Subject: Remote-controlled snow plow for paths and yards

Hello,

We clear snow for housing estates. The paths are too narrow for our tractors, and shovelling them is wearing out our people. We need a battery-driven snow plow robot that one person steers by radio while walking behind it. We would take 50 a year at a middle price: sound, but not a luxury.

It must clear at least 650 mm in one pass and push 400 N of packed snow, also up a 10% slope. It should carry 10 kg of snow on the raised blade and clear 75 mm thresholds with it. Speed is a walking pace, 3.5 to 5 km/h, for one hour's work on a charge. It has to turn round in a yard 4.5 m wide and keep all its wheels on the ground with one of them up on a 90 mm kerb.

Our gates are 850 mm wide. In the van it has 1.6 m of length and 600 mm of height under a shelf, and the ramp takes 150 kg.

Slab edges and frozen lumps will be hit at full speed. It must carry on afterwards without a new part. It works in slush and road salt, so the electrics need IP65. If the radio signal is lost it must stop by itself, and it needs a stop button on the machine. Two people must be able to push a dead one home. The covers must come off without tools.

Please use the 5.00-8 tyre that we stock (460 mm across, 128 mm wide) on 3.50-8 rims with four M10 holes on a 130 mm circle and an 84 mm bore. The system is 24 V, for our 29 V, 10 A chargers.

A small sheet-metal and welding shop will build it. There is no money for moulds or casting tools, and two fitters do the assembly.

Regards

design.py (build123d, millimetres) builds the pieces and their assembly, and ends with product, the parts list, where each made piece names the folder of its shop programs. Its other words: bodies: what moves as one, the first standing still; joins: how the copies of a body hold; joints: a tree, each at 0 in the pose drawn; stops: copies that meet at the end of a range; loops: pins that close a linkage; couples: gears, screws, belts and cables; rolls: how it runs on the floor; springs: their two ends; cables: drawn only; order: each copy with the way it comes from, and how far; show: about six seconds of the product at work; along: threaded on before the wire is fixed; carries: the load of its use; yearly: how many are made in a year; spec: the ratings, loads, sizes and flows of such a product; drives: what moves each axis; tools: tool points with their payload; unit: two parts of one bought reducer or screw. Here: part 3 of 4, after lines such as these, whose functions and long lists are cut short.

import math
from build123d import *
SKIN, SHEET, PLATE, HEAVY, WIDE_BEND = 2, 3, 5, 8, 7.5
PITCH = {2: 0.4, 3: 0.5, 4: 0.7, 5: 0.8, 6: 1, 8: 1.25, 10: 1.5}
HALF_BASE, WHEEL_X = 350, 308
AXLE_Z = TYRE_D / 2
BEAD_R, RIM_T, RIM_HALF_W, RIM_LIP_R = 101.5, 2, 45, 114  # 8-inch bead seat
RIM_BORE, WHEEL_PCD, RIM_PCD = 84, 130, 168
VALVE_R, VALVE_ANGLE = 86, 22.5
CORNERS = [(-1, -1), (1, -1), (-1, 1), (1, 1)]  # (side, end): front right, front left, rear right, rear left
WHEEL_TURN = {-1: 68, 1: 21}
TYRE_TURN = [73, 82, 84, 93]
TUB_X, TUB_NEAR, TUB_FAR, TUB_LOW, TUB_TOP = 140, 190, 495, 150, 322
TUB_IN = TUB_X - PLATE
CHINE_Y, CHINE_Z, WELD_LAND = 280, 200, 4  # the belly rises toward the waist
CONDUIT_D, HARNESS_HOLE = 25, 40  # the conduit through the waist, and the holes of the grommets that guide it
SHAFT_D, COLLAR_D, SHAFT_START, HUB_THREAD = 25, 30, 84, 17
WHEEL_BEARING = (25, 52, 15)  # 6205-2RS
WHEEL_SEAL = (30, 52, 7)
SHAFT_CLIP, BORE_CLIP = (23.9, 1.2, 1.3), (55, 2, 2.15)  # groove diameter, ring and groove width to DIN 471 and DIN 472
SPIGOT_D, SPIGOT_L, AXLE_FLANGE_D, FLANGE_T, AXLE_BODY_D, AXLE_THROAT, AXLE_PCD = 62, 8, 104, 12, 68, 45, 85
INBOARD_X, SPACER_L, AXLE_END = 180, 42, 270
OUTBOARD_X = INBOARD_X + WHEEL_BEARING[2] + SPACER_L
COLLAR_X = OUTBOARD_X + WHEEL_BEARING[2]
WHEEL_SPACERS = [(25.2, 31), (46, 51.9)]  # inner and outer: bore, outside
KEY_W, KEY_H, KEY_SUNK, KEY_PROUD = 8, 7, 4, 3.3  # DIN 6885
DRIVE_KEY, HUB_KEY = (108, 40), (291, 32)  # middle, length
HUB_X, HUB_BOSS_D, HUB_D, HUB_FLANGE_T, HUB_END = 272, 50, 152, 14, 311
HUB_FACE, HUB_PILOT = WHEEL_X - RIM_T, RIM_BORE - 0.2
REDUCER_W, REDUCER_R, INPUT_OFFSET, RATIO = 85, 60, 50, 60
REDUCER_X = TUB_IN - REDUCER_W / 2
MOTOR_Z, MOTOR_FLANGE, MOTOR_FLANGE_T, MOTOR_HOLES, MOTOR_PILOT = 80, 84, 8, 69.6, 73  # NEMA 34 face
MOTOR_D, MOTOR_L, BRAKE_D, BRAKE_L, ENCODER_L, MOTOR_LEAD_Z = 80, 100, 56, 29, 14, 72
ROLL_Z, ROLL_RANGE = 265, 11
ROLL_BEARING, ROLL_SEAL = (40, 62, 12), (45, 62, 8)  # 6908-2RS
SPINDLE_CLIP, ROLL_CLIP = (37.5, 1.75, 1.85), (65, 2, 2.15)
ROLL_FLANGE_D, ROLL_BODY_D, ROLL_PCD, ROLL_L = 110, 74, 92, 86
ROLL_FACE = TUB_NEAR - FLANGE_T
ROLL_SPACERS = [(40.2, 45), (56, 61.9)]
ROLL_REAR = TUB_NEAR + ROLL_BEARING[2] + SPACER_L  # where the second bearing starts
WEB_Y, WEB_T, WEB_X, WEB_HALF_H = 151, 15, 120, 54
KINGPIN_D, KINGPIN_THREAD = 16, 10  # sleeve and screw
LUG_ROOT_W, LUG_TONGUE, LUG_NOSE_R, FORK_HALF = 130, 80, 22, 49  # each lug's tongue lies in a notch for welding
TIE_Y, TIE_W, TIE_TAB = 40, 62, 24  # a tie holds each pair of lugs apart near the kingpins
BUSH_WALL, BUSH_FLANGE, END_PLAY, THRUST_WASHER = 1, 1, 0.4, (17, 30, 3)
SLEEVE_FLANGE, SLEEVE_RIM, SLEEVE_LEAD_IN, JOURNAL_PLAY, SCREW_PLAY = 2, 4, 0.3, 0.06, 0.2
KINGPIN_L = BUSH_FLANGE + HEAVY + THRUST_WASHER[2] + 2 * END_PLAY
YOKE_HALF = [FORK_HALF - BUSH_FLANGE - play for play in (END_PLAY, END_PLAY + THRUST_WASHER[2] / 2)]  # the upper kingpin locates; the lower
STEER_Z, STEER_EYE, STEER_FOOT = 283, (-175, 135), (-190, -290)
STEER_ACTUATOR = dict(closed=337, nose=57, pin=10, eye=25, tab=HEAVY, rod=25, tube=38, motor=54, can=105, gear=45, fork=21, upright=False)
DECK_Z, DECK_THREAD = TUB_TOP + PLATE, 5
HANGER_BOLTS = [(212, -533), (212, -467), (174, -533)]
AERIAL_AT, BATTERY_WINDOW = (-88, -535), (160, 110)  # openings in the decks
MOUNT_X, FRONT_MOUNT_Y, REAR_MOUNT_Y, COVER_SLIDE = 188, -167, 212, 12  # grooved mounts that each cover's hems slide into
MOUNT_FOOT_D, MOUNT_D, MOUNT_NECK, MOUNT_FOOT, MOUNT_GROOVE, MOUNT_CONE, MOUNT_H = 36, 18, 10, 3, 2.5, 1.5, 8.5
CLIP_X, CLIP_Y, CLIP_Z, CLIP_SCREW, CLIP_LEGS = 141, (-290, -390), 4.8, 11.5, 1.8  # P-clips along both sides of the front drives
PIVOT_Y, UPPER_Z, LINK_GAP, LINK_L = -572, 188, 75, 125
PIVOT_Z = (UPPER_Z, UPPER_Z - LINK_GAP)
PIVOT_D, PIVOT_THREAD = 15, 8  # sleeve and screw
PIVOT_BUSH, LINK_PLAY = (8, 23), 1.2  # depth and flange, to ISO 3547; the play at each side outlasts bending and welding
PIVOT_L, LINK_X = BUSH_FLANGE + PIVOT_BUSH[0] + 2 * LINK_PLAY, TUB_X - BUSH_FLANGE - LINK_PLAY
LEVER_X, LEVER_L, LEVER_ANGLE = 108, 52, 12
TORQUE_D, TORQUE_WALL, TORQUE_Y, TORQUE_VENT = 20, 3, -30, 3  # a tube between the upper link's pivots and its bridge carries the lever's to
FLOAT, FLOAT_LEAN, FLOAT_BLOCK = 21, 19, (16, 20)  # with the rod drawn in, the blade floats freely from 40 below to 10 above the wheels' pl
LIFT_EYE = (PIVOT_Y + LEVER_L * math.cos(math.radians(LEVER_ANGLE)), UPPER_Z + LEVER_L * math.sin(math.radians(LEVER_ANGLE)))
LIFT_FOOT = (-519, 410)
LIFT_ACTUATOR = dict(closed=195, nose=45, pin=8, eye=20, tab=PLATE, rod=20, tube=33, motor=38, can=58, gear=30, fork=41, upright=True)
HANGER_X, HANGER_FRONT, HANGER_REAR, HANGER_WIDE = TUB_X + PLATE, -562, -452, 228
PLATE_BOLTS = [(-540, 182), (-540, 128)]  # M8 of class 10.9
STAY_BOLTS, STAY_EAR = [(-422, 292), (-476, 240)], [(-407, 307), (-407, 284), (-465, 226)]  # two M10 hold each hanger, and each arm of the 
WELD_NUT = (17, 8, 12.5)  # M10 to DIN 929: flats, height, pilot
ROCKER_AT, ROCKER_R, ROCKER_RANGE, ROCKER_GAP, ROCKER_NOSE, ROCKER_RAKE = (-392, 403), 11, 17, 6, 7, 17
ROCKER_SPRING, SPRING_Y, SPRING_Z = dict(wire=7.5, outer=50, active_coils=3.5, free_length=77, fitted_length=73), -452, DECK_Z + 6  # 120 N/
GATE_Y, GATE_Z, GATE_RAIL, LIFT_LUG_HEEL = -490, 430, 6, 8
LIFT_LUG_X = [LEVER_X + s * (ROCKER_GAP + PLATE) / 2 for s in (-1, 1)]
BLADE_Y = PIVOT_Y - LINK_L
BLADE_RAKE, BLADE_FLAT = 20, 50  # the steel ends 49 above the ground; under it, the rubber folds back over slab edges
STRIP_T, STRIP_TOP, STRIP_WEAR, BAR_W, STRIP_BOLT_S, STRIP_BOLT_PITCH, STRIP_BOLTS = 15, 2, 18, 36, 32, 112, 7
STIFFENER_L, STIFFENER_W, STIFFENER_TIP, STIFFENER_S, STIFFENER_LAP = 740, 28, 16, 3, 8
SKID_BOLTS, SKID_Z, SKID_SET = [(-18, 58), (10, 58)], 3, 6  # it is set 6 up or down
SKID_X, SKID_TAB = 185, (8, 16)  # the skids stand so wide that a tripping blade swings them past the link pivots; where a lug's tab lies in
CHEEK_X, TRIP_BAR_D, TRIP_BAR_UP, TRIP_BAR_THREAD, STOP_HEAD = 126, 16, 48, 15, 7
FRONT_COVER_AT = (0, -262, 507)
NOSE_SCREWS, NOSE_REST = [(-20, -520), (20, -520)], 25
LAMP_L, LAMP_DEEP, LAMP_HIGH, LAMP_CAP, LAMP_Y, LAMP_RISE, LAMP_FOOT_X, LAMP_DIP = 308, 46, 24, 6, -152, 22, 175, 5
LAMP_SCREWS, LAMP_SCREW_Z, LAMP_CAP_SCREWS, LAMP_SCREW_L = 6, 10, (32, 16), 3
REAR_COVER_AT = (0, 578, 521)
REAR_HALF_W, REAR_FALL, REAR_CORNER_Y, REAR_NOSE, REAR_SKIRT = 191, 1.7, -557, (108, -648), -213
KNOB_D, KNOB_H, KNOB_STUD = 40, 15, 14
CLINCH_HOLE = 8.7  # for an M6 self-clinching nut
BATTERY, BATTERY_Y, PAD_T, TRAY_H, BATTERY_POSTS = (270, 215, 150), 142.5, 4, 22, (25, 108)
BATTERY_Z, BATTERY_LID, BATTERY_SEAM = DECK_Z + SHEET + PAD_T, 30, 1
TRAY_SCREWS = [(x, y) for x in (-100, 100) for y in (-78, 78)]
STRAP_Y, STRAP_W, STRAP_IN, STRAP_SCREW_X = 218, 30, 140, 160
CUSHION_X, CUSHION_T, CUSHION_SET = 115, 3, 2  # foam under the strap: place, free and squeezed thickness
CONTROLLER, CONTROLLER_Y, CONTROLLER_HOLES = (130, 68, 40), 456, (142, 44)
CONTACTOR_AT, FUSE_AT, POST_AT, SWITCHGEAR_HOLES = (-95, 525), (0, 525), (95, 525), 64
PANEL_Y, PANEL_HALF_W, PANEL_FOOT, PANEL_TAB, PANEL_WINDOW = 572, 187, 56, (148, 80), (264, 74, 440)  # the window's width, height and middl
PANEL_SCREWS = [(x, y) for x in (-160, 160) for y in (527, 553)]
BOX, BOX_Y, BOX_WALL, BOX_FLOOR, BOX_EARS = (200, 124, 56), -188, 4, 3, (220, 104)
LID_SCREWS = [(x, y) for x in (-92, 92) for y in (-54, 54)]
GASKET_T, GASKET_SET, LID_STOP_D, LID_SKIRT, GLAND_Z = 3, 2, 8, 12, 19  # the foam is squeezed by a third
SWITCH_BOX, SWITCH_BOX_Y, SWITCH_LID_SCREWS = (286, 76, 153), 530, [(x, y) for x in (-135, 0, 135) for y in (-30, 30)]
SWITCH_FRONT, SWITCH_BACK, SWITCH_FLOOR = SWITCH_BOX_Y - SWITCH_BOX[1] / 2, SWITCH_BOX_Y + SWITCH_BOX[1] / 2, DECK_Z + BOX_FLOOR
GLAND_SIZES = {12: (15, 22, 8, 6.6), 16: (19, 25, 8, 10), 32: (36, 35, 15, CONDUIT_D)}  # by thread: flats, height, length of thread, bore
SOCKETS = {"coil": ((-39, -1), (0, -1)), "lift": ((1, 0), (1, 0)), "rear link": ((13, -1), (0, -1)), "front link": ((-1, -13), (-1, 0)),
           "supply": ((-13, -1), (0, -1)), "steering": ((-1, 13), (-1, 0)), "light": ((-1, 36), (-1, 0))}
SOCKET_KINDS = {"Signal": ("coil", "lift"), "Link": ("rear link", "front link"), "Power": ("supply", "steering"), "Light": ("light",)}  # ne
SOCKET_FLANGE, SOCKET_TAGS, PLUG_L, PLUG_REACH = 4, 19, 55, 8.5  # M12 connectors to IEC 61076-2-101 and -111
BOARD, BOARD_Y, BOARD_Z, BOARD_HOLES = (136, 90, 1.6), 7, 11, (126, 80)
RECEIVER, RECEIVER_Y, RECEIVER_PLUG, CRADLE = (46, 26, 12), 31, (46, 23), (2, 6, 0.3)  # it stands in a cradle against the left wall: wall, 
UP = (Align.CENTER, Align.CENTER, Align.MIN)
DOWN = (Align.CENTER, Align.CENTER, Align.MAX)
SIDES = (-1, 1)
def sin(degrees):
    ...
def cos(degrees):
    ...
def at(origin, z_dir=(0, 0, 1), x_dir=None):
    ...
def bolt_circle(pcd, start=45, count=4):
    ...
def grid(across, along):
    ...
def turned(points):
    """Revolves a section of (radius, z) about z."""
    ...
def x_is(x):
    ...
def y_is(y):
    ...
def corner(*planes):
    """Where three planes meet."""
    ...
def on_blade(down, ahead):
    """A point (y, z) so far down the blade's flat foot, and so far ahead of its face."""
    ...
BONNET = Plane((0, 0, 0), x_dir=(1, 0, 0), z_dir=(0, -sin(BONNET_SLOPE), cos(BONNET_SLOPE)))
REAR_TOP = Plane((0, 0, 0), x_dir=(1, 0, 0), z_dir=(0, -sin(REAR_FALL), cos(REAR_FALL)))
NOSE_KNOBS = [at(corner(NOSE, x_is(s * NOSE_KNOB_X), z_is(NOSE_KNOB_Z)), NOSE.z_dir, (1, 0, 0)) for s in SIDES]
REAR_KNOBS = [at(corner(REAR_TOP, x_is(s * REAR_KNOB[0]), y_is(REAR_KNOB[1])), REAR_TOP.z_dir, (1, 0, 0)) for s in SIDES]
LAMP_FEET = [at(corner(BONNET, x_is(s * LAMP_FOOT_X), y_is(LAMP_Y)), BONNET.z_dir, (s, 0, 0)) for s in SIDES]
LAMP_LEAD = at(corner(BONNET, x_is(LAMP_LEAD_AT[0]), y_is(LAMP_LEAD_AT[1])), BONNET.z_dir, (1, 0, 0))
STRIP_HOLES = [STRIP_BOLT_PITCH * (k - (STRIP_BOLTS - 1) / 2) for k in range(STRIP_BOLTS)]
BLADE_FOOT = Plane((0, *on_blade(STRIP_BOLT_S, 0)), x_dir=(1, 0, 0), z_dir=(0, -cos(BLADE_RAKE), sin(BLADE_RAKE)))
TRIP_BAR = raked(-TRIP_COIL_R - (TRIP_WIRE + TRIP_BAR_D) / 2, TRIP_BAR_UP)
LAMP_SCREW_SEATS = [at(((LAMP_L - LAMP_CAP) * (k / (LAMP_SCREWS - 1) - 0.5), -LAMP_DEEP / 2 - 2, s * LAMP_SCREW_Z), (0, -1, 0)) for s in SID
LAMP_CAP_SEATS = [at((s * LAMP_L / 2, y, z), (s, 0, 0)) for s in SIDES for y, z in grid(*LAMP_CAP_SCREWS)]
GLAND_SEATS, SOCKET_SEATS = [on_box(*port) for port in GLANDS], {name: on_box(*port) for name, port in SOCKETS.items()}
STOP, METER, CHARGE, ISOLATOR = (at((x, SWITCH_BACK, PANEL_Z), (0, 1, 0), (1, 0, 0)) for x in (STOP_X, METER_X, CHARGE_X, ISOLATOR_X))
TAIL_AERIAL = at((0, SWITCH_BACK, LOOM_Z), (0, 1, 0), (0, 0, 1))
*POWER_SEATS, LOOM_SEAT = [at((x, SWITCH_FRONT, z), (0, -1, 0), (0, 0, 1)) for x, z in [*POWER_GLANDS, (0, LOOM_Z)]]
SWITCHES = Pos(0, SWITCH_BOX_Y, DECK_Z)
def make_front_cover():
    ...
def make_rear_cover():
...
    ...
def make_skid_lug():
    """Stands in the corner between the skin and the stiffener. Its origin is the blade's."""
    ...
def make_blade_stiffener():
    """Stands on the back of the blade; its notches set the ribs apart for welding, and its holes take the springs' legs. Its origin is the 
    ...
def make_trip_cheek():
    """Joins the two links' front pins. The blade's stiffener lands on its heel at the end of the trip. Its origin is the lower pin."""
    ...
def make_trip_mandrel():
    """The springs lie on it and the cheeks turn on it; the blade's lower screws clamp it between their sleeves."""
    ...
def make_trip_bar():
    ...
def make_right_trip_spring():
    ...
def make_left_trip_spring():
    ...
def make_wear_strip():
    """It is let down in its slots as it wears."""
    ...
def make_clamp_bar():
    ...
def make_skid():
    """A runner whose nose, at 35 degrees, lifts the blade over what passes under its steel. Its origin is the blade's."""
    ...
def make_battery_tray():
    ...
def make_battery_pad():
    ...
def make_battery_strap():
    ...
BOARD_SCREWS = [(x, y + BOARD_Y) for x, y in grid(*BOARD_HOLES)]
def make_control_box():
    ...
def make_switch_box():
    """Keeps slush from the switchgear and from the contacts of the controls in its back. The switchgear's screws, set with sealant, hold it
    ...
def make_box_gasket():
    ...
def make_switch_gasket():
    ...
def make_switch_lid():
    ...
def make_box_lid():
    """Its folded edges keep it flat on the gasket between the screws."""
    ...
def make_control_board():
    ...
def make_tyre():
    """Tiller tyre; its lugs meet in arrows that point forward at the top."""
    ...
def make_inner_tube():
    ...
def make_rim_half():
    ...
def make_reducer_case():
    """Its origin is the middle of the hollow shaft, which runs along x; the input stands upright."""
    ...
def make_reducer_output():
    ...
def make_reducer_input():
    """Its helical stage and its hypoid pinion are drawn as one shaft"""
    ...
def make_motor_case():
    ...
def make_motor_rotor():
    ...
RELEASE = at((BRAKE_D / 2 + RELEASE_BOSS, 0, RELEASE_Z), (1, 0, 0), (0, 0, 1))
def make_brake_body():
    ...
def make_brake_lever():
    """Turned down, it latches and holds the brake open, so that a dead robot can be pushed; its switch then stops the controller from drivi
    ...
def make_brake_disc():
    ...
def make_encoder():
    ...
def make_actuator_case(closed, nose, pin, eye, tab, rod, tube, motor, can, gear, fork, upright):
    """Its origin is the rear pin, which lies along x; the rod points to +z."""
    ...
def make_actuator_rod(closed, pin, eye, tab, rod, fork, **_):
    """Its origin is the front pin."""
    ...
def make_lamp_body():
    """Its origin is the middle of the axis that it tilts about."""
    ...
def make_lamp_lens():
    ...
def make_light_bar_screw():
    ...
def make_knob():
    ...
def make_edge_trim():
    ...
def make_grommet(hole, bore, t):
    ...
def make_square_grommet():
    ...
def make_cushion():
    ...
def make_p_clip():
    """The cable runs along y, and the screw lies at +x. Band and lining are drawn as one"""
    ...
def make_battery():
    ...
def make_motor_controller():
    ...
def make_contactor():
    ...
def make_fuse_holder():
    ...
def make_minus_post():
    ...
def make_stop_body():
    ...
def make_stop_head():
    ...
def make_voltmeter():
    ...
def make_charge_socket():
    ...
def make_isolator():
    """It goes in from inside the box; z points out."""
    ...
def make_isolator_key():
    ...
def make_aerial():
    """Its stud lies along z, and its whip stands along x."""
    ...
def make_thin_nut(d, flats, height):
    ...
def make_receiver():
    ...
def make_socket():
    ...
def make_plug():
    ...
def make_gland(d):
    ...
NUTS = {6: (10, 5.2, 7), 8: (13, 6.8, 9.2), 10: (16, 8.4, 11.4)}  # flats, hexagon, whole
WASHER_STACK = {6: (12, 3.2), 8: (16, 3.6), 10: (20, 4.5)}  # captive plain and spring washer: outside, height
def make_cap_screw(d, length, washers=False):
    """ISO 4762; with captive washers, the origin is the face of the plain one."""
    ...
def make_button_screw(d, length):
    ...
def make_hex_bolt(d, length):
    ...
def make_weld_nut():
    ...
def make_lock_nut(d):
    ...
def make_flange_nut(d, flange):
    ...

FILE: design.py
def make_bush(d, depth, flange):
    r = d / 2 + BUSH_WALL
    with BuildPart() as bush:
        turned([(d / 2, -depth), (r - 0.4, -depth), (r, 0.7 - depth), (r, 0), (flange / 2, 0), (flange / 2, BUSH_FLANGE), (d / 2, BUSH_FLANGE)])
    return bush.part


def make_ring(bore, outside, width):
    with BuildPart() as ring:
        Cylinder(outside / 2, width, align=UP)
        Hole(bore / 2, width)
    return ring.part


def make_inner_ring(bore, outside, width):
    return make_ring(bore, bore + 0.32 * (outside - bore), width)


def make_outer_ring(bore, outside, width):
    """With its balls, cage and seals, which lie a little below the faces."""
    inner, land = (bore + 0.32 * (outside - bore)) / 2 + 0.05, (outside - 0.32 * (outside - bore)) / 2
    with BuildPart() as ring:
        turned([(inner, 0.3), (land, 0.3), (land, 0), (outside / 2, 0), (outside / 2, width), (land, width), (land, width - 0.3), (inner, width - 0.3)])
    return ring.part


def make_seal(bore, outside, width):
    """The air side lies on z = 0."""
    r, big = bore / 2, outside / 2
    with BuildPart() as seal:
        turned([(r + 1.5, 0), (big, 0), (big, width), (big - 2.5, width), (big - 2.5, 2), (r + 2.2, 2), (r + 2.2, width - 0.5), (r + 1.5, width - 0.5), (r, 0.72 * width), (r + 1.5, 2)])
    return seal.part


def make_circlip(bore, outside, t):
    with BuildPart() as clip:
        add(make_ring(bore, outside, t))
        Box(0.15 * bore, outside, t, align=(Align.CENTER, Align.MAX, Align.MIN), mode=Mode.SUBTRACT)
    return clip.part


def make_key(length):
    with BuildPart() as key:
        with BuildSketch():
            SlotOverall(length, KEY_W)
        extrude(amount=KEY_H)
    return key.part


E_CLIPS = {10: (8, 16, 1), 8: (6, 12, 0.7)}  # DIN 6799, by pin: groove, outside, thickness


def make_clevis_pin(d, grip):
    groove, _, t = E_CLIPS[d]
    with BuildPart() as pin:
        turned([(0, 3), (0.75 * d, 3), (0.75 * d, 0), (d / 2, 0), (d / 2, -grip), (groove / 2, -grip), (groove / 2, -grip - t - 0.05), (d / 2, -grip - t - 0.05),
                (d / 2, -grip - 3), (d / 2 - 1, -grip - 4), (0, -grip - 4)])
    return pin.part


def make_e_clip(d):
    groove, outside, t = E_CLIPS[d]
    with BuildPart() as clip:
        add(make_ring(groove, outside, t))
        Box(outside, 0.85 * groove, t, align=(Align.MIN, Align.CENTER, Align.MIN), mode=Mode.SUBTRACT)
    return clip.part


def make_clinch_nut():
    with BuildPart() as nut:
        turned([(3, -0.9), (CLINCH_HOLE / 2, -0.9), (CLINCH_HOLE / 2, 0), (5.5, 0), (5.5, 4), (3, 4)])
    return nut.part


def make_insert(d, length):
    with BuildPart() as insert:
        Cylinder(d / 2 + 0.5, length, align=DOWN)
        Hole(d / 2, length)
    return insert.part


# Places

def across(x, y, z):
    """For a flat piece that stands lengthwise, from x toward the left."""
    return at((x, y, z), (1, 0, 0), (0, 1, 0))


def aimed(foot, eye, pin):
    return at(foot, Vector(eye) - Vector(foot), pin)


HALVES = [Location(), Rot(0, 0, 180)]  # front, rear
AXLES = [at((0, end * HALF_BASE, AXLE_Z), (side, 0, 0), (0, 0, 1)) for side, end in CORNERS]
WHEELS = [at((0, end * HALF_BASE, AXLE_Z), (side, 0, 0), (0, cos(WHEEL_TURN[end]), sin(WHEEL_TURN[end]))) for side, end in CORNERS]
TYRES = [at((side * WHEEL_X, end * HALF_BASE, AXLE_Z), (-1, 0, 0), (0, cos(turn), sin(turn))) for (side, end), turn in zip(CORNERS, TYRE_TURN)]
DRIVES = [at((side * REDUCER_X, end * HALF_BASE, AXLE_Z), x_dir=(-end, 0, 0)) for side, end in CORNERS]
MOTORS = [drive * Pos(0, INPUT_OFFSET, MOTOR_Z) for drive in DRIVES]
BRAKES = [at(motor.position + (0, 0, MOTOR_L), x_dir=(side, 0, 0)) for motor, (side, _) in zip(MOTORS, CORNERS)]  # their levers face outward
FLIP = Rot(180, 0, 0)
ROLL = at((0, 0, ROLL_Z), (0, 1, 0), (1, 0, 0))
KINGPINS = [at((0, 0, ROLL_Z), (0, 0, s), (1, 0, 0)) for s in (1, -1)]
YOKE_FACES = [seat * Pos(0, 0, half) for seat, half in zip(KINGPINS, YOKE_HALF)]
TIES = [at((0, end * TIE_Y, ROLL_Z), (0, end, 0), (-end, 0, 0)) for end in (-1, 1)]  # fork, yoke
PIVOTS = [at((side * TUB_X, y, z), (-side, 0, 0), (0, 0, 1)) for y in (PIVOT_Y, BLADE_Y) for z in PIVOT_Z for side in SIDES]
STEER_ENDS, LIFT_ENDS = [(*STEER_FOOT, STEER_Z), (*STEER_EYE, STEER_Z)], [(LEVER_X, *LIFT_FOOT), (LEVER_X, *LIFT_EYE)]
STEER_CASE, LIFT_CASE = aimed(*STEER_ENDS, (0, 0, 1)), aimed(*LIFT_ENDS, (1, 0, 0))
STEER_L, LIFT_L = math.dist(*STEER_ENDS), math.dist(*LIFT_ENDS)
STEER_GRIP, LIFT_GRIP = STEER_ACTUATOR["eye"] + 0.3, LIFT_ACTUATOR["eye"] + 0.3
LIFT_PINS = [at(end, (s, 0, 0), (0, 1, 0)) for end, s in zip(LIFT_ENDS, (1, -1))]
ROCKER, ROCKER_GRIP = across(LEVER_X, *ROCKER_AT), ROCKER_GAP + 2 * PLATE + 0.3
SPRING_ENDS = [(LEVER_X, SPRING_Y, SPRING_Z + length) for length in (0, ROCKER_SPRING["fitted_length"])]
BLADE, TRIP = Pos(0, BLADE_Y, 0), across(0, BLADE_Y, PIVOT_Z[1])
TRIP_COILS = TRIP * Rot(0, 0, -BLADE_RAKE)

CHEEK_BUSHES, CHEEK_STOPS, CHEEK_BARS = ([at((s * CHEEK_X, BLADE_Y + y, PIVOT_Z[1] + z), (s, 0, 0), (0, 0, 1)) for s in SIDES] for y, z in ((0, 0), (0, LINK_GAP), (TRIP_BAR.X, TRIP_BAR.Y)))
STRIP_BOLT_SEATS = [BLADE * BLADE_FOOT.location * Pos(x, 0) for x in STRIP_HOLES]
SKID_SEATS = [at((s * (SKID_X + HEAVY), BLADE_Y + y, z), (s, 0, 0)) for s in SIDES for y, z in SKID_BOLTS]
PLATE_SEATS = [at((s * (HANGER_X + PLATE), y, z), (s, 0, 0)) for s in SIDES for y, z in PLATE_BOLTS]
STAY_SEATS = [at((s * TUB_X, -end * y, z), (s, 0, 0), (0, 0, 1)) for s, end in CORNERS for y, z in STAY_BOLTS]
FRONT_COVER, REAR_COVER = Pos(FRONT_COVER_AT), Pos(REAR_COVER_AT)
KNOBS = [FRONT_COVER * seat for seat in NOSE_KNOBS] + [REAR_COVER * seat for seat in REAR_KNOBS]
LAMP = Pos(Vector(FRONT_COVER_AT) + corner(BONNET, x_is(0), y_is(LAMP_Y)) + BONNET.z_dir * LAMP_RISE) * Rot(LAMP_DIP, 0, 0)
CONTROLLERS = [half * Pos(0, -CONTROLLER_Y, DECK_Z) for half in HALVES]
CONTROL = Pos(0, BOX_Y, DECK_Z)
RADIO = CONTROL * at((BOX[0] / 2 - BOX_WALL, RECEIVER_Y, BOX_FLOOR + RECEIVER[0] / 2), (1, 0, 0), (0, 0, 1))
LID_Z, SWITCH_LID_Z, REST_Z = BOX[2] + GASKET_SET, SWITCH_BOX[2] + GASKET_SET, REAR_COVER_AT[2] + REAR_SKIRT - MOUNT_FOOT
LID_SEATS = [CONTROL * Pos(x, y, LID_Z) for x, y in LID_SCREWS] + [SWITCHES * Pos(x, y, SWITCH_LID_Z) for x, y in SWITCH_LID_SCREWS]
MOUNTS = [Pos(s * MOUNT_X, y, z) for y, z in ((FRONT_MOUNT_Y, DECK_Z), (REAR_MOUNT_Y, REST_Z)) for s in SIDES]
SOCKET_PLACES = {name: CONTROL * seat for name, seat in SOCKET_SEATS.items()}
PLUG_PLACES = {name: place * Pos(0, 0, SOCKET_FLANGE - PLUG_REACH) for name, place in SOCKET_PLACES.items()}
NUTTED = [name for name in SOCKETS if name != "light"]  # the light's socket has a nut of its own
BULKHEAD_GLAND, INSIDE = ROLL * Pos(0, 0, -TUB_NEAR), Pos(0, 0, -BOX_WALL) * FLIP
BEARING_X, REAR_PIVOTS, TRIP_PIVOTS = (INBOARD_X, OUTBOARD_X), PIVOTS[:4], PIVOTS[6:]

if __name__ == "__main__":
    tub_side, belly_pan, cover_rest, fork_lug, yoke_lug = make_tub_side(), make_belly_pan(), make_cover_rest(), make_fork_lug(), make_yoke_lug()
    axle_housing, wheel_shaft, hub, hub_cap = make_axle_housing(), make_wheel_shaft(), make_hub(), make_hub_cap()
    tyre, inner_tube, rim_half = make_tyre(), make_inner_tube(), make_rim_half()
    wheel_inner, wheel_outer, roll_inner, roll_outer = (make(*size) for size in (WHEEL_BEARING, ROLL_BEARING) for make in (make_inner_ring, make_outer_ring))
    inner_spacer, outer_spacer = (make_spacer(*size) for size in WHEEL_SPACERS)
    wheel_seal, drive_key, hub_key = make_seal(*WHEEL_SEAL), make_key(DRIVE_KEY[1]), make_key(HUB_KEY[1])
    shaft_clip, bore_clip, roll_clip = make_circlip(SHAFT_CLIP[0], 30, SHAFT_CLIP[1]), make_circlip(46, *BORE_CLIP[:2]), make_circlip(55, *ROLL_CLIP[:2])
    reducer_case, reducer_output, reducer_input = make_reducer_case(), make_reducer_output(), make_reducer_input()
    motor_case, motor_rotor, brake_body, brake_disc, encoder = make_motor_case(), make_motor_rotor(), make_brake_body(), make_brake_disc(), make_encoder()
    pivot_plate, blade_rib, stay_spacer, skid, lamp_bracket = make_pivot_plate(), make_blade_rib(), make_stay_spacer(), make_skid(), make_lamp_bracket()
    kingpin_sleeve, kingpin_bush, harness_grommet = make_kingpin_sleeve(), make_bush(KINGPIN_D, HEAVY, 24), make_grommet(HARNESS_HOLE, 30, HEAVY)
    pivot_sleeve, pivot_bush, stop_sleeve, trip_cheek = make_pivot_sleeve(), make_bush(PIVOT_D, *PIVOT_BUSH), make_stop_sleeve(), make_trip_cheek()
    brake_lever, lift_lug, skid_lug = make_brake_lever(), make_lift_lug(), make_skid_lug()
    steer_pin, steer_clip, lift_pin, lift_clip = make_clevis_pin(10, STEER_GRIP), make_e_clip(10), make_clevis_pin(8, LIFT_GRIP), make_e_clip(8)
    nut, rim_nut = {d: make_lock_nut(d) for d in NUTS}, make_flange_nut(8, 17.9)
    cap = {size: make_cap_screw(*size) for size in [(3, 6), (4, 10), (5, 8), (5, 10), (5, 12), (6, 12), (6, 20), (8, 20), (8, 30), (8, 35), (8, 40), (10, 25), (10, 40)]}
    sems = {size: make_cap_screw(*size, washers=True) for size in [(6, 20), (8, 20), (10, 22), (10, 30)]}
    rim_bolt, plate_bolt, skid_bolt = (make_hex_bolt(8, length) for length in (16, 22, 25))
    strip_bolt, tray_screw, mount_screw = make_button_screw(8, 35), make_button_screw(5, 8), make_button_screw(5, 16)
    cover_mount, cushion, p_clip, weld_nut, light_bar_screw = make_cover_mount(), make_cushion(), make_p_clip(), make_weld_nut(), make_light_bar_screw()
    knob, clinch_nut, panel_nut, controller = make_knob(), make_clinch_nut(), make_thin_nut(22, 27, 5), make_motor_controller()
    gland, socket, plug = {d: make_gland(d) for d in GLAND_SIZES}, make_socket(), make_plug()
    gland_nut, box_nut, loom_nut = make_thin_nut(12, 15, 2.8), make_thin_nut(16, 19, 3), make_thin_nut(32, 41, 6)
    lid_insert, board_insert = make_insert(4, 8), make_insert(3, 6)
    assembly = Compound(children=[
        Pos(0, 0, TUB_TOP) * make_rear_deck(),  # Rear deck-1
        Pos(0, 0, TUB_TOP) * make_front_deck(),  # Front deck-1
        *[half * at((x, -HALF_BASE, AXLE_Z), (-1, 0, 0), (0, -1, 0)) * tub_side for half in HALVES for x in (-TUB_IN, TUB_X)],  # Tub side
        *[half * Pos(0, -HALF_BASE, TUB_LOW + WELD_LAND) * belly_pan for half in HALVES],  # Belly pan
        at((0, -TUB_NEAR, ROLL_Z), (0, -1, 0), (1, 0, 0)) * make_front_bulkhead(),  # Front bulkhead-1
        at((0, TUB_NEAR, ROLL_Z), (0, 1, 0), (-1, 0, 0)) * make_rear_bulkhead(),  # Rear bulkhead-1
        *[at((s * TUB_X, REAR_MOUNT_Y, REST_Z - PLATE), x_dir=(s, 0, 0)) * cover_rest for s in SIDES],  # Cover rest
        *[Pos(0, 0, z) * Rot(0, 0, 180) * fork_lug for z in (ROLL_Z + FORK_HALF, ROLL_Z - FORK_HALF - HEAVY)],  # Fork lug
        TIES[0] * make_fork_tie(),  # Fork tie-1
        Pos(STEER_ENDS[0]) * make_steering_lug(),  # Steering lug-1
        *[across(x, *ROCKER_AT) * lift_lug for x in LIFT_LUG_X],  # Lift lug
        at((LEVER_X, GATE_Y, DECK_Z), (0, -1, 0), (1, 0, 0)) * make_rocker_gate(),  # Rocker gate-1
        Location() * make_bumper(),  # Bumper-1

        at((0, WEB_Y, ROLL_Z), (0, 1, 0), (-1, 0, 0)) * make_yoke_web(),  # Yoke web-1
        *[Pos(0, 0, z) * yoke_lug for z in (ROLL_Z + YOKE_HALF[0] - HEAVY, ROLL_Z - YOKE_HALF[1])],  # Yoke lug
        TIES[1] * make_yoke_tie(),  # Yoke tie-1
        Pos(STEER_ENDS[1]) * make_steering_arm(),  # Steering arm-1
        ROLL * Pos(0, 0, WEB_Y) * make_roll_spindle(),  # Roll spindle-1
        ROLL * Pos(0, 0, TUB_NEAR) * make_roll_housing(),  # Roll housing-1
        *[ROLL * Pos(0, 0, y) * roll_inner for y in (TUB_NEAR, ROLL_REAR)],  # Roll bearing inner
        *[ROLL * Pos(0, 0, y) * roll_outer for y in (TUB_NEAR, ROLL_REAR)],  # Roll bearing outer
        ROLL * Pos(0, 0, ROLL_REAR - SPACER_L) * make_spacer(*ROLL_SPACERS[0]),  # Roll inner spacer-1
        ROLL * Pos(0, 0, ROLL_REAR - SPACER_L) * make_spacer(*ROLL_SPACERS[1]),  # Roll outer spacer-1
        *[ROLL * Pos(0, 0, y) * roll_clip for y in (TUB_NEAR - ROLL_CLIP[1], ROLL_REAR + ROLL_BEARING[2])],  # Roll bore circlip
        ROLL * Pos(0, 0, ROLL_REAR + ROLL_BEARING[2]) * make_circlip(SPINDLE_CLIP[0], 46, SPINDLE_CLIP[1]),  # Spindle circlip-1
        ROLL * Pos(0, 0, ROLL_FACE) * make_seal(*ROLL_SEAL),  # Roll seal-1
        *[ROLL * Pos(x, y, TUB_NEAR + HEAVY) * cap[8, 20] for x, y in bolt_circle(ROLL_PCD)],  # Roll screw
        *[seat * Pos(0, 0, FORK_HALF) * FLIP * kingpin_bush for seat in KINGPINS],  # Kingpin bush
        *[place * Pos(0, 0, HEAVY) * harness_grommet for place in TIES],  # Harness grommet
        *[seat * gland[32] for seat in (BULKHEAD_GLAND, LOOM_SEAT)],  # Loom gland
        *[seat * loom_nut for seat in (BULKHEAD_GLAND * Pos(0, 0, -HEAVY) * FLIP, LOOM_SEAT * INSIDE)],  # Loom nut
        KINGPINS[0] * Pos(0, 0, FORK_HALF + HEAVY) * make_ring(*THRUST_WASHER),  # Thrust washer-1
        *[seat * kingpin_sleeve for seat in YOKE_FACES],  # Kingpin sleeve
        *[seat * Pos(0, 0, KINGPIN_L + SLEEVE_FLANGE) * cap[10, 40] for seat in YOKE_FACES],  # Kingpin screw
        *[seat * Pos(0, 0, -HEAVY) * FLIP * nut[10] for seat in YOKE_FACES],  # Kingpin nut
        STEER_CASE * make_actuator_case(**STEER_ACTUATOR),  # Steering actuator-1
        STEER_CASE * Pos(0, 0, STEER_L) * make_actuator_rod(**STEER_ACTUATOR),  # Steering rod-1
        *[Pos(end) * Pos(0, 0, STEER_ACTUATOR["eye"] / 2) * steer_pin for end in STEER_ENDS],  # Steering pin
        *[Pos(end) * Pos(0, 0, STEER_ACTUATOR["eye"] / 2 - STEER_GRIP) * FLIP * steer_clip for end in STEER_ENDS],  # Steering clip

        *[axle * Pos(0, 0, TUB_X) * axle_housing for axle in AXLES],  # Axle housing
        *[axle * Pos(x, y, TUB_X + FLANGE_T) * cap[8, 30] for axle in AXLES for x, y in bolt_circle(AXLE_PCD)],  # Axle screw
        *[axle * Pos(0, 0, x) * wheel_inner for axle in AXLES for x in BEARING_X],  # Wheel bearing inner
        *[axle * Pos(0, 0, x) * wheel_outer for axle in AXLES for x in BEARING_X],  # Wheel bearing outer
        *[axle * Pos(0, 0, OUTBOARD_X - SPACER_L) * inner_spacer for axle in AXLES],  # Wheel inner spacer
        *[axle * Pos(0, 0, OUTBOARD_X - SPACER_L) * outer_spacer for axle in AXLES],  # Wheel outer spacer
        *[axle * Pos(0, 0, INBOARD_X) * FLIP * shaft_clip for axle in AXLES],  # Shaft circlip
        *[axle * Pos(0, 0, COLLAR_X) * bore_clip for axle in AXLES],  # Bore circlip
        *[axle * Pos(0, 0, AXLE_END) * FLIP * wheel_seal for axle in AXLES],  # Wheel seal
        *[wheel * Pos(0, 0, COLLAR_X) * wheel_shaft for wheel in WHEELS],  # Wheel shaft
        *[wheel * at((SHAFT_D / 2 - KEY_SUNK, 0, DRIVE_KEY[0]), (1, 0, 0), (0, 0, 1)) * drive_key for wheel in WHEELS],  # Drive key
        *[wheel * at((SHAFT_D / 2 - KEY_SUNK, 0, HUB_KEY[0]), (1, 0, 0), (0, 0, 1)) * hub_key for wheel in WHEELS],  # Hub key
        *[wheel * Pos(0, 0, HUB_FACE) * hub for wheel in WHEELS],  # Hub
        *[wheel * Pos(0, 0, HUB_END) * hub_cap for wheel in WHEELS],  # Hub cap
        *[wheel * Pos(0, 0, HUB_END + SHEET) * sems[8, 20] for wheel in WHEELS],  # Hub screw
        *[wheel * Pos(0, 0, WHEEL_X) * turn * rim_half for wheel in WHEELS for turn in (FLIP, Location())],  # Rim half
        *[place * tyre for place in TYRES],  # Tyre
        *[wheel * Pos(0, 0, WHEEL_X) * Rot(0, 0, VALVE_ANGLE) * inner_tube for wheel in WHEELS],  # Inner tube
        *[wheel * Pos(x, y, HUB_FACE) * FLIP * rim_bolt for wheel in WHEELS for x, y in bolt_circle(RIM_PCD)],  # Rim bolt
        *[wheel * Pos(x, y, WHEEL_X + RIM_T) * rim_nut for wheel in WHEELS for x, y in bolt_circle(RIM_PCD)],  # Rim nut
        *[wheel * Pos(x, y, WHEEL_X + RIM_T) * sems[10, 22] for wheel in WHEELS for x, y in bolt_circle(WHEEL_PCD, 0)],  # Wheel screw

        *[drive * reducer_case for drive in DRIVES],  # Reducer case
        *[wheel * Pos(0, 0, REDUCER_X) * reducer_output for wheel in WHEELS],  # Reducer output
        *[motor * reducer_input for motor in MOTORS],  # Reducer input
        *[motor * motor_case for motor in MOTORS],  # Motor case
        *[motor * motor_rotor for motor in MOTORS],  # Motor rotor
        *[brake * brake_body for brake in BRAKES],  # Brake body
        *[brake * RELEASE * brake_lever for brake in BRAKES],  # Brake lever
        *[motor * Pos(0, 0, MOTOR_L) * brake_disc for motor in MOTORS],  # Brake disc
        *[motor * Pos(0, 0, MOTOR_L + BRAKE_L) * encoder for motor in MOTORS],  # Encoder
        *[motor * Pos(x, y, MOTOR_FLANGE_T) * cap[6, 20] for motor in MOTORS for x, y in grid(MOTOR_HOLES, MOTOR_HOLES)],  # Motor screw

        Pos(-HANGER_X, PIVOT_Y, TUB_TOP) * make_right_hanger(),  # Right hanger-1
        Pos(HANGER_X, PIVOT_Y, TUB_TOP) * make_left_hanger(),  # Left hanger-1
        *[Pos(s * x, y, DECK_Z) * sems[10, 30] for s in SIDES for x, y in HANGER_BOLTS],  # Hanger screw
        *[Pos(s * x, y, TUB_TOP - PLATE) * FLIP * nut[10] for s in SIDES for x, y in HANGER_BOLTS],  # Hanger nut
        *[across(x, *STAY_BOLTS[0]) * stay_spacer for x in (-HANGER_X, TUB_X)],  # Stay spacer
        *[seat * Pos(0, 0, 2 * PLATE if seat.position.Y < 0 else PLATE) * cap[10, 25] for seat in STAY_SEATS],  # Stay screw
        *[seat * Pos(0, 0, -PLATE) * FLIP * weld_nut for seat in STAY_SEATS],  # Stay nut
        *[across(x, PIVOT_Y, UPPER_Z) * pivot_plate for x in (-HANGER_X, TUB_X)],  # Pivot plate
        *[seat * plate_bolt for seat in PLATE_SEATS],  # Plate bolt
        *[seat * Pos(0, 0, -2 * PLATE) * FLIP * nut[8] for seat in PLATE_SEATS],  # Plate nut
        Pos(0, PIVOT_Y, PIVOT_Z[0]) * make_upper_link(),  # Upper link-1
        Pos(0, PIVOT_Y, PIVOT_Z[1]) * make_lower_link(),  # Lower link-1
        across(LEVER_X, PIVOT_Y, UPPER_Z) * make_lift_lever(),  # Lift lever-1
        Pos(0, PIVOT_Y + TORQUE_Y, UPPER_Z) * make_torque_tube(),  # Torque tube-1
        across(*LIFT_ENDS[1]) * Rot(0, 0, FLOAT_LEAN) * make_float_block(),  # Float block-1
        *[seat * Pos(0, 0, TUB_X - LINK_X) * FLIP * pivot_bush for seat in PIVOTS],  # Pivot bush
        *[seat * pivot_sleeve for seat in REAR_PIVOTS + TRIP_PIVOTS],  # Pivot sleeve
        *[seat * Pos(0, 0, PIVOT_L + SLEEVE_FLANGE) * cap[8, 30] for seat in REAR_PIVOTS],  # Pivot screw
        *[seat * Pos(0, 0, -PLATE) * FLIP * nut[8] for seat in REAR_PIVOTS],  # Pivot nut
        ROCKER * make_lift_rocker(),  # Lift rocker-1
        ROCKER * Pos(0, 0, ROCKER_GAP / 2 + PLATE) * make_clevis_pin(8, ROCKER_GRIP),  # Rocker pin-1
        ROCKER * Pos(0, 0, ROCKER_GAP / 2 + PLATE - ROCKER_GRIP) * FLIP * lift_clip,  # Rocker clip-1
        Pos(SPRING_ENDS[0]) * make_rocker_spring(),  # Rocker spring-1
        Pos(SPRING_ENDS[1]) * make_spring_cap(),  # Spring cap-1
        LIFT_CASE * make_actuator_case(**LIFT_ACTUATOR),  # Lift actuator-1
        LIFT_CASE * Pos(0, 0, LIFT_L) * make_actuator_rod(**LIFT_ACTUATOR),  # Lift rod-1
        *[seat * Pos(0, 0, LIFT_ACTUATOR["eye"] / 2) * lift_pin for seat in LIFT_PINS],  # Lift pin
        *[seat * Pos(0, 0, LIFT_ACTUATOR["eye"] / 2 - LIFT_GRIP) * FLIP * lift_clip for seat in LIFT_PINS],  # Lift clip
        *[TRIP * Pos(0, 0, s * (CHEEK_X - HEAVY / 2)) * trip_cheek for s in SIDES],  # Trip cheek
        *[seat * Pos(0, 0, -HEAVY) * FLIP * kingpin_bush for seat in CHEEK_BUSHES],  # Cheek bush
        TRIP * Pos(TRIP_BAR) * make_trip_bar(),  # Trip bar-1
        *[seat * cap[8, 20] for seat in CHEEK_BARS],  # Bar screw
        *[seat * stop_sleeve for seat in CHEEK_STOPS],  # Stop sleeve
        *[seat * Pos(0, 0, -HEAVY) * FLIP * cap[8, 40] for seat in CHEEK_STOPS],  # Stop screw
        *[seat * Pos(0, 0, TUB_X - CHEEK_X + STOP_HEAD) * nut[8] for seat in CHEEK_STOPS],  # Stop nut
        TRIP * make_trip_mandrel(),  # Trip mandrel-1
        *[seat * Pos(0, 0, -PLATE) * FLIP * cap[8, 35] for seat in TRIP_PIVOTS],  # Mandrel screw
        TRIP_COILS * make_right_trip_spring(),  # Right trip spring-1
        TRIP_COILS * make_left_trip_spring(),  # Left trip spring-1
        BLADE * make_blade_skin(),  # Blade skin-1
        *[across(x, BLADE_Y, 0) * blade_rib for x in (-HANGER_X, TUB_X)],  # Blade rib
        BLADE * at((0, *on_blade(STIFFENER_S, -SHEET)), BLADE_FOOT.y_dir, (1, 0, 0)) * make_blade_stiffener(),  # Blade stiffener-1
        BLADE * BLADE_FOOT.location * make_wear_strip(),  # Wear strip-1
        BLADE * BLADE_FOOT.location * Pos(0, 0, STRIP_T) * make_clamp_bar(),  # Clamp bar-1
        *[seat * Pos(0, 0, STRIP_T + SHEET) * strip_bolt for seat in STRIP_BOLT_SEATS],  # Strip bolt
        *[seat * Pos(0, 0, -SHEET) * FLIP * nut[8] for seat in STRIP_BOLT_SEATS],  # Strip nut
        *[across(x, BLADE_Y, 0) * skid for x in (-SKID_X - HEAVY, SKID_X)],  # Skid
        *[across(x, BLADE_Y, 0) * skid_lug for x in (-SKID_X, SKID_X - PLATE)],  # Skid lug
        *[seat * skid_bolt for seat in SKID_SEATS],  # Skid bolt
        *[seat * Pos(0, 0, -HEAVY - PLATE) * FLIP * nut[8] for seat in SKID_SEATS],  # Skid nut

        Pos(0, BATTERY_Y, DECK_Z) * make_battery_tray(),  # Battery tray-1
        *[Pos(x, y + BATTERY_Y, DECK_Z + SHEET) * tray_screw for x, y in TRAY_SCREWS],  # Tray screw
        Pos(0, BATTERY_Y, DECK_Z + SHEET) * make_battery_pad(),  # Battery pad-1
        Pos(0, BATTERY_Y, BATTERY_Z) * make_battery(),  # Battery-1
        Pos(0, STRAP_Y, DECK_Z) * make_battery_strap(),  # Battery strap-1
        *[Pos(s * CUSHION_X, STRAP_Y, BATTERY_Z + BATTERY[2] + CUSHION_SET) * cushion for s in SIDES],  # Strap cushion
        *[Pos(s * STRAP_SCREW_X, STRAP_Y, DECK_Z + SHEET) * cap[5, 8] for s in SIDES],  # Strap screw
        *[place * controller for place in CONTROLLERS],  # Motor controller
        *[place * Pos(x, y, 4) * cap[5, 10] for place in CONTROLLERS for x, y in grid(*CONTROLLER_HOLES)],  # Controller screw
        SWITCHES * make_switch_box(),  # Switch box-1
        *[seat * gland[16] for seat in POWER_SEATS],  # Power gland
        SWITCHES * Pos(0, 0, SWITCH_BOX[2]) * make_switch_gasket(),  # Switch gasket-1
        SWITCHES * Pos(0, 0, SWITCH_LID_Z) * make_switch_lid(),  # Switch lid-1
        TAIL_AERIAL * make_aerial(),  # Tail aerial-1
        Pos(*CONTACTOR_AT, SWITCH_FLOOR) * make_contactor(),  # Contactor-1
        Pos(*POST_AT, SWITCH_FLOOR) * make_minus_post(),  # Minus post-1
        Pos(*FUSE_AT, SWITCH_FLOOR) * make_fuse_holder(),  # Fuse holder-1
        *[Pos(x, y, SWITCH_FLOOR + 4) * cap[5, 12] for x, y in SWITCHGEAR_SCREWS],  # Switchgear screw

        Pos(0, PANEL_Y, DECK_Z) * make_rear_panel(),  # Rear panel-1
        *[Pos(x, y, DECK_Z + SHEET) * cap[5, 8] for x, y in PANEL_SCREWS],  # Panel screw
        STOP * make_stop_body(),  # Stop button-1
        STOP * make_stop_head(),  # Stop button head-1
        METER * make_voltmeter(),  # Voltmeter-1
        CHARGE * make_charge_socket(),  # Charge socket-1
        ISOLATOR * make_isolator(),  # Isolator-1
        ISOLATOR * make_isolator_key(),  # Isolator key-1
        *[seat * panel_nut for seat in [*[device * INSIDE for device in (STOP, METER, CHARGE)], ISOLATOR]],  # Panel nut
        CONTROL * make_control_box(),  # Control box-1
        *[CONTROL * Pos(x, y, PLATE) * cap[5, 10] for x, y in grid(*BOX_EARS)],  # Box screw
        *[CONTROL * seat * gland[12] for seat in GLAND_SEATS],  # Gland
        *[seat * INSIDE * gland_nut for seat in [*[CONTROL * seat for seat in GLAND_SEATS], TAIL_AERIAL]],  # Gland nut
        *[SOCKET_PLACES[name] * socket for name in SOCKET_KINDS["Signal"]],  # Signal socket
        *[SOCKET_PLACES[name] * socket for name in SOCKET_KINDS["Link"]],  # Link socket
        *[SOCKET_PLACES[name] * socket for name in SOCKET_KINDS["Power"]],  # Power socket
        SOCKET_PLACES["light"] * socket,  # Light socket-1
        SOCKET_PLACES["light"] * INSIDE * box_nut,  # Light socket nut-1
        *[seat * INSIDE * box_nut for seat in [*[SOCKET_PLACES[name] for name in NUTTED], *POWER_SEATS]],  # Box nut
        *[PLUG_PLACES[name] * plug for name in SOCKET_KINDS["Signal"]],  # Signal plug
        *[PLUG_PLACES[name] * plug for name in SOCKET_KINDS["Link"]],  # Link plug
        *[PLUG_PLACES[name] * plug for name in SOCKET_KINDS["Power"]],  # Power plug
        PLUG_PLACES["light"] * plug,  # Light plug-1
        *[CONTROL * Pos(x, y, BOARD_Z) * board_insert for x, y in BOARD_SCREWS],  # Board insert
        *[seat * lid_insert for seat in LID_SEATS],  # Lid insert
        CONTROL * Pos(0, BOARD_Y, BOARD_Z) * make_control_board(),  # Control board-1
        *[CONTROL * Pos(x, y, BOARD_Z + BOARD[2]) * cap[3, 6] for x, y in BOARD_SCREWS],  # Board screw
        CONTROL * Pos(0, 0, BOX[2]) * make_box_gasket(),  # Box gasket-1
        CONTROL * Pos(0, 0, LID_Z) * make_box_lid(),  # Box lid-1
        RADIO * make_receiver(),  # Receiver-1
        *[seat * Pos(0, 0, SHEET) * cap[4, 10] for seat in LID_SEATS],  # Lid screw

        FRONT_COVER * make_front_cover(),  # Front cover-1
        REAR_COVER * make_rear_cover(),  # Rear cover-1
        REAR_COVER * REAR_TOP.location * make_edge_trim(),  # Edge trim-1
        Pos(0, FRONT_COVER_AT[1], DECK_Z) * make_nose_bracket(),  # Nose bracket-1
        *[Pos(x, y, DECK_Z + SHEET) * cap[5, 8] for x, y in NOSE_SCREWS],  # Nose screw
        *[seat * knob for seat in KNOBS],  # Knob
        *[seat * Pos(0, 0, -SKIN - SHEET) * FLIP * clinch_nut for seat in KNOBS],  # Clinch nut
        *[seat * cover_mount for seat in MOUNTS],  # Cover mount
        *[seat * Pos(0, 0, MOUNT_H) * mount_screw for seat in MOUNTS],  # Mount screw
        *[at((s * CLIP_X, y, DECK_Z), x_dir=(s, 0, 0)) * p_clip for s in SIDES for y in CLIP_Y],  # Cable clip
        *[Pos(x, y, DECK_Z + CLIP_LEGS) * cap[5, 8] for x, y in CLIP_SCREWS],  # Clip screw
        LAMP * make_lamp_body(),  # Light bar-1
        LAMP * make_lamp_lens(),  # Light bar lens-1
        *[LAMP * seat * light_bar_screw for seat in LAMP_SCREW_SEATS + LAMP_CAP_SEATS],  # Light bar screw
        *[FRONT_COVER * seat * lamp_bracket for seat in LAMP_FEET],  # Lamp bracket
        *[LAMP * at((s * (LAMP_L / 2 + SHEET), 0, 0), (s, 0, 0)) * cap[6, 12] for s in SIDES],  # Lamp screw
        *[FRONT_COVER * seat * Pos(0, 0, SHEET) * sems[6, 20] for seat in LAMP_FEET],  # Lamp foot screw
        *[FRONT_COVER * seat * Pos(0, 0, -SKIN) * FLIP * nut[6] for seat in LAMP_FEET],  # Lamp nut
        FRONT_COVER * LAMP_LEAD * make_square_grommet(),  # Grommet-1
        Pos(*AERIAL_AT, DECK_Z) * gland[12],  # Aerial gland-1
    ])


# The product

def copies(names, *numbers):
    return [f"{name}-{n}" for name in names.split(", ") for n in numbers or (1,)]


def share(names, k, each=1):
    """The k-th set of so many copies."""
    return copies(names, *range(k * each + 1, (k + 1) * each + 1))


def made(names, material, finish):
    return {name: {"folder": name.lower().replace(" ", "_"), "material": material, "finish": finish} for name in names.split(", ")}


def bought(name, material, grams, finish, *threads, **more):
    return {"bought": name, "material": material, "grams": grams, "finish": finish, **({"threads": list(threads)} if threads else {}), **more}


def thread(male, d, start, end, pitch=None):
    return {"male": male, "d": d, "pitch": pitch or PITCH[d], "from": list(start), "to": list(end)}


def standard(table, finish="zinc steel"):
    return {name: {"bought": size, "finish": finish} for size, names in table.items() for name in names.split(", ")}


def sems_screw(d, length, grams):
    return bought(f"socket cap screw M{d}x{length} with captive spring and plain washer", "steel", grams, "stainless steel", thread(True, d, (0, 0, 0), (0, 0, WASHER_STACK[d][1] - length)))


def panel_device(name, grams, finish):
    return bought(name, "PA6", grams, finish, thread(True, 22, (0, 0, 0), (0, 0, -13), 1.5))


def connector(kind, coding, rating):
    """A panel socket on the control box, and the plug of its lead."""
    return {f"{kind} socket": bought(f"circular connector M12 {coding}, panel, front mount, {rating}", "brass", 14, "steel",
                                     thread(True, 16, (0, 0, 0), (0, 0, -15), 1.5), thread(False, 12, (0, 0, SOCKET_FLANGE), (0, 0, SOCKET_FLANGE - 9), 1)),
            f"{kind} plug": bought(f"circular cable plug M12 {coding}, straight, {rating}", "PA6", 20, "black plastic", thread(True, 12, (0, 0, PLUG_REACH), (0, 0, 0), 1))}


def thin_nut(d, flats, high, material, grams, finish):
    return bought(f"hex lock nut M{d}x1.5, {flats} across flats, {high} high", material, grams, finish, thread(False, d, (0, 0, 0), (0, 0, high), 1.5))


BLACK, GREEN, ANODISED, STEEL = "#15171b paint", "#76a47c paint", "#1e2024 plastic", "mild steel S235"
TYRE = "tiller tyre 5.00-8, 460 x 128, with inner tube"
REDUCER = f"helical-hypoid gear reducer size 50, {RATIO}:1, back-drivable, synthetic oil, hollow shaft 25, pilot recess 62, NEMA 34 input"  # 92 % running, 85 % from rest
MOTOR = "DC motor 24 V 250 W 3000 rpm IP65 with spring brake, latching hand release, encoder and fixed leads"
STEERER = "linear actuator 24 V 110 W 1500 N 50 mm/s, holds 4500 N, stroke 160, IP66, with brake, potentiometer, end switches and fixed lead"  # its end switches open at 26 degrees each way
LIFTER = "linear actuator 24 V 40 W 1000 N 12 mm/s, holds 2500 N, stroke 60, IP66, self-locking, with potentiometer, end switches and fixed lead"  # its outer end switch opens just short of the links' stop
LIGHT, STOP_BUTTON, BATTERY_SWITCH = "LED light bar 24 V 36 W IP67", "emergency stop button 22 mm 24 V 10 A IP65, 2 NC", "battery isolator switch 24 V 100 A IP65"
REDUCER_TAPS = [thread(False, 8, (s * REDUCER_W / 2, y, z), (s * (REDUCER_W / 2 - 16), y, z)) for s in SIDES for y, z in bolt_circle(AXLE_PCD)]
REDUCER_TAPS += [thread(False, 6, (x, y + INPUT_OFFSET, MOTOR_Z), (x, y + INPUT_OFFSET, MOTOR_Z - 12)) for x, y in grid(MOTOR_HOLES, MOTOR_HOLES)]
LAMP_TAPS = [thread(False, 6, (s * LAMP_L / 2, 0, 0), (s * (LAMP_L / 2 - 12), 0, 0)) for s in SIDES]
LAMP_TAPS += [thread(False, 2, seat.position, (seat * Pos(0, 0, -LAMP_SCREW_L - 0.6)).position) for seat in LAMP_SCREW_SEATS + LAMP_CAP_SEATS]

PIECES = {
    **made("Front cover, Rear cover", "aluminium 5052-H32", GREEN),
    **made("Front deck, Rear deck, Tub side, Belly pan, Front bulkhead, Rear bulkhead, Cover rest, Fork lug, Fork tie, Steering lug, Lift lug, Rocker gate, Yoke web, Yoke lug, Yoke tie, Steering arm", STEEL, BLACK),
    **made("Lift lever, Trip cheek, Clamp bar, Skid lug, Skid, Nose bracket, Lamp bracket", STEEL, BLACK),
    **made("Left hanger, Right hanger, Pivot plate, Upper link, Torque tube, Lower link, Lift rocker, Roll spindle, Bumper", "structural steel S355", BLACK),
    **made("Blade skin, Blade rib, Blade stiffener", "structural steel S355", BLACK),  # the skin is of the cold-forming grade S355MC, for its lip
    **made("Stay spacer", STEEL, "zinc steel"),
    **made("Kingpin sleeve, Pivot sleeve, Stop sleeve", "stainless steel 420", "stainless steel"),
    **made("Trip bar, Spring cap", "stainless steel 303", "stainless steel"),
    **made("Right trip spring, Left trip spring, Rocker spring", "spring steel", "zinc steel"),  # oil-tempered chrome-silicon wire
    **made("Roll inner spacer, Roll outer spacer, Wheel inner spacer, Wheel outer spacer", STEEL, "blackened steel"),
    **made("Roll housing, Axle housing, Trip mandrel", "aluminium 6061-T6", ANODISED),
    **made("Hub", "aluminium 6061-T6", "aluminium"),
    **made("Wheel shaft", "steel C45", "blackened steel"),
    **made("Float block, Cover mount", "acetal (POM)", "black plastic"),
    **made("Hub cap", "stainless steel 304", "stainless steel"),
    **made("Rear panel, Battery tray, Battery strap, Box lid, Switch lid", "aluminium 5052-H32", BLACK),
    **made("Wear strip", "rubber NR", "black rubber"),
    **made("Battery pad", "rubber EPDM", "black rubber"),
    **made("Box gasket, Switch gasket", "foam", "black rubber"),  # closed-cell EPDM
    **made("Control box, Switch box", "PA12", "dark grey plastic"),
    **made("Control board", "FR4", "green plastic"),

    "Tyre": bought(TYRE, "rubber", 2800, "#1b2129 rubber"),
    "Inner tube": bought(TYRE, "rubber", 350, "black rubber"),
    "Rim half": bought("pressed steel rim half for 3.50-8, 4 holes on 130", "steel", 900, BLACK),
    "Reducer case": bought(REDUCER, "aluminium", 2100, "aluminium", *REDUCER_TAPS),
    "Reducer output": bought(REDUCER, "steel", 1100, "steel"),
    "Reducer input": bought(REDUCER, "steel", 300, "steel"),
    "Motor case": bought(MOTOR, "steel", 1350, BLACK),
    "Motor rotor": bought(MOTOR, "steel", 900, "copper"),
    "Brake body": bought(MOTOR, "steel", 340, "zinc steel"),
    "Brake lever": bought(MOTOR, "PA6", 10, "red plastic"),
    "Brake disc": bought(MOTOR, "steel", 50, "steel"),
    "Encoder": bought(MOTOR, "PA6", 40, "black plastic"),
    "Steering actuator": bought(STEERER, "aluminium", 1800, ANODISED),
    "Steering rod": bought(STEERER, "stainless steel", 450, "stainless steel"),
    "Lift actuator": bought(LIFTER, "aluminium", 780, ANODISED),
    "Lift rod": bought(LIFTER, "stainless steel", 170, "stainless steel"),
    "Battery": bought("LiFePO4 battery 25.6 V 50 Ah IP65 with BMS protection, fuse and thermistor", "aluminium", 11000, "aluminium"),
    "Motor controller": bought("dual DC motor controller 24 V 2 x 30 A IP67, with brake outputs, encoder inputs and isolated serial link", "aluminium", 550, ANODISED),
    "Contactor": bought("sealed contactor 100 A, coil 24 V 4 W", "PA6", 200, "black plastic"),
    "Fuse holder": bought("sealed fuse block with fuses 70 A, 15 A, 2 A and 1 A", "PA6", 90, "black plastic"),
    "Minus post": bought("bus bar 150 A with three studs", "PA6", 90, "black plastic"),
    "Stop button": panel_device(STOP_BUTTON, 40, "yellow plastic"),
    "Stop button head": bought(STOP_BUTTON, "PA6", 20, "red plastic"),
    "Voltmeter": panel_device("panel voltmeter 22 mm 24 V IP65", 20, "black plastic"),
    "Charge socket": panel_device("fused charge socket 22 mm 29 V 10 A IP67 with cap", 30, "black plastic"),
    "Isolator": bought(BATTERY_SWITCH, "PA6", 110, "black plastic", thread(True, 22, (0, 0, -BOX_WALL), (0, 0, 20 - BOX_WALL), 1.5)),
    "Isolator key": bought(BATTERY_SWITCH, "PA6", 10, "red plastic"),
    "Panel nut": bought("panel nut M22x1.5", "PA6", 2, "black plastic", thread(False, 22, (0, 0, 0), (0, 0, 5), 1.5)),
    "Gland nut": thin_nut(12, 15, 2.8, "PA6", 1, "black plastic"), "Loom nut": thin_nut(32, 41, 6, "PA6", 5, "black plastic"),
    "Loom gland": bought("conduit gland M32x1.5, long thread, for 25 mm corrugated conduit, IP66", "PA6", 30, "black plastic", thread(True, 32, (0, 0, 0), (0, 0, -GLAND_SIZES[32][2]), 1.5)),
    "Tail aerial": bought("angled whip aerial 2.4 GHz IP67 with M12 stud and coaxial lead", "PA6", 18, "black plastic", thread(True, 12, (0, 0, 0), (0, 0, -8), 1.5)),
    "Receiver": bought("radio receiver 2.4 GHz 5 V with two aerial inputs and fail-safe", "ABS", 14, "black plastic"),
    "Light bar": bought(LIGHT, "aluminium", 480, BLACK, *LAMP_TAPS),
    "Light bar lens": bought(LIGHT, "PC", 25, "#c9a514 plastic"),
    "Light bar screw": bought(LIGHT, "stainless steel", 0.25, "stainless steel", thread(True, 2, (0, 0, 0), (0, 0, -LAMP_SCREW_L))),
    "Knob": bought("lobed knob 40 with stud M6x14 and nylon locking patch", "PA6", 18, "black plastic", thread(True, 6, (0, 0, 0), (0, 0, -KNOB_STUD))),
    "Edge trim": bought("edge trim for 2 mm sheet", "rubber EPDM", 20, "black rubber"),
    "Grommet": bought("square rubber grommet for a 14 x 14 hole, bore 6, 2 mm panel", "rubber EPDM", 1, "black rubber", flexible=True),
    "Harness grommet": bought("rubber grommet 30 x 40 for 8 mm plate", "rubber EPDM", 9, "black rubber", flexible=True),
    "Strap cushion": bought("self-adhesive EPDM foam pad 30 x 30 x 3", "foam", 1, "black rubber"),
    "Cable clip": bought("lined steel cable clamp for 5 mm cable and an M5 screw", "zinc steel", 5, "zinc steel"),
    **connector("Signal", "A, 5 pins", "60 V, 4 A"), **connector("Link", "B, 5 pins", "60 V, 4 A"),
    **connector("Power", "L, 5 pins", "63 V, 16 A"), **connector("Light", "A, 3 pins", "250 V, 4 A"),
    "Light socket nut": thin_nut(16, 19, 3, "brass", 3, "steel"), "Box nut": thin_nut(16, 19, 3, "brass", 3, "steel"),

    "Roll bearing inner": bought("ball bearing 6908-2RS 40x62x12", "bearing steel 100Cr6", 42, "steel"),
    "Roll bearing outer": bought("ball bearing 6908-2RS 40x62x12", "bearing steel 100Cr6", 70, "steel"),
    "Wheel seal": bought("rotary shaft seal 30 x 52 x 7, type A, nbr", "rubber NBR", 14, "black rubber"),
    "Roll seal": bought("rotary shaft seal 45 x 62 x 8, type A, nbr", "rubber NBR", 16, "black rubber"),
    "Shaft circlip": bought("shaft circlip DIN 471 25 x 1.2", "spring steel", 2, "blackened steel", flexible=True),
    "Spindle circlip": bought("shaft circlip DIN 471 40 x 1.75", "spring steel", 6, "blackened steel", flexible=True),
    "Bore circlip": bought("bore circlip DIN 472 52 x 2", "spring steel", 8, "blackened steel", flexible=True),
    "Roll bore circlip": bought("bore circlip DIN 472 62 x 2", "spring steel", 11, "blackened steel", flexible=True),
    "Drive key": bought("parallel key DIN6885 A 8 x 7 x 40", "steel C45", 17, "steel"),
    "Hub key": bought("parallel key DIN6885 A 8 x 7 x 32", "steel C45", 13, "steel"),
    **{name: bought("flanged plain bush 16 x 18 x 9, plastic", "acetal (POM)", 1, "dark grey plastic") for name in ("Kingpin bush", "Cheek bush")},
    "Thrust washer": bought("plastic washer M16, 17 x 30 x 3, nylon", "PA6", 2, "black plastic"),
    "Pivot bush": bought("flanged composite bush 15 x 17 x 9, flange 23", "steel", 4.8, "steel"),  # steel-backed bronze and PTFE, for 18 kN
    "Steering pin": bought("clevis pin 10 x 29 with groove", "stainless steel", 24, "stainless steel"),
    "Lift pin": bought("clevis pin 8 x 24 with groove", "stainless steel", 12, "stainless steel"),
    "Rocker pin": bought("clevis pin 8 x 20 with groove", "stainless steel", 10, "stainless steel"),
    "Stay nut": bought("hexagon weld nut DIN 929 M10", STEEL, 10, BLACK, thread(False, 10, (0, 0, 0), (0, 0, WELD_NUT[1]))),
    "Rim nut": bought("flanged lock nut DIN 6926 M8", "steel", 7, "zinc steel", thread(False, 8, (0, 0, 0), (0, 0, NUTS[8][2]))),
    "Lamp foot screw": sems_screw(6, 20, 8), "Hub screw": sems_screw(8, 20, 17), "Wheel screw": sems_screw(10, 22, 30), "Hanger screw": sems_screw(10, 30, 35),
    **standard({"BEARING 6205": "Wheel bearing inner, Wheel bearing outer"}, "steel"),
    **standard({"ISO4762 M3x6": "Board screw", "ISO4762 M4x10": "Lid screw", "ISO4762 M5x10": "Controller screw, Box screw", "ISO4762 M5x12": "Switchgear screw",
                "ISO4762 M5x8": "Strap screw, Panel screw, Nose screw, Clip screw", "ISO4762 M6x12": "Lamp screw", "ISO4762 M6x20": "Motor screw",
                "ISO4762 M8x20": "Roll screw, Bar screw", "ISO4762 M8x30": "Axle screw, Pivot screw", "ISO4762 M8x35": "Mandrel screw", "ISO4762 M8x40": "Stop screw",
                "ISO4762 M10x25": "Stay screw", "ISO4762 M10x40": "Kingpin screw",
                "ISO7380 M5x8": "Tray screw", "ISO7380 M5x16": "Mount screw", "ISO7380 M8x35": "Strip bolt",
                "ISO4017 M8x16": "Rim bolt", "ISO4017 M8x22": "Plate bolt", "ISO4017 M8x25": "Skid bolt", "ISO7040 M6": "Lamp nut", "ISO7040 M8": "Plate nut, Pivot nut, Stop nut, Strip nut, Skid nut",
                "ISO7040 M10": "Hanger nut, Kingpin nut", "DIN6799 8": "Steering clip", "DIN6799 6": "Lift clip, Rocker clip", "CLINCH M6": "Clinch nut"}),
    **standard({"INSERT M3x6": "Board insert", "INSERT M4x8": "Lid insert"}, "brass"),
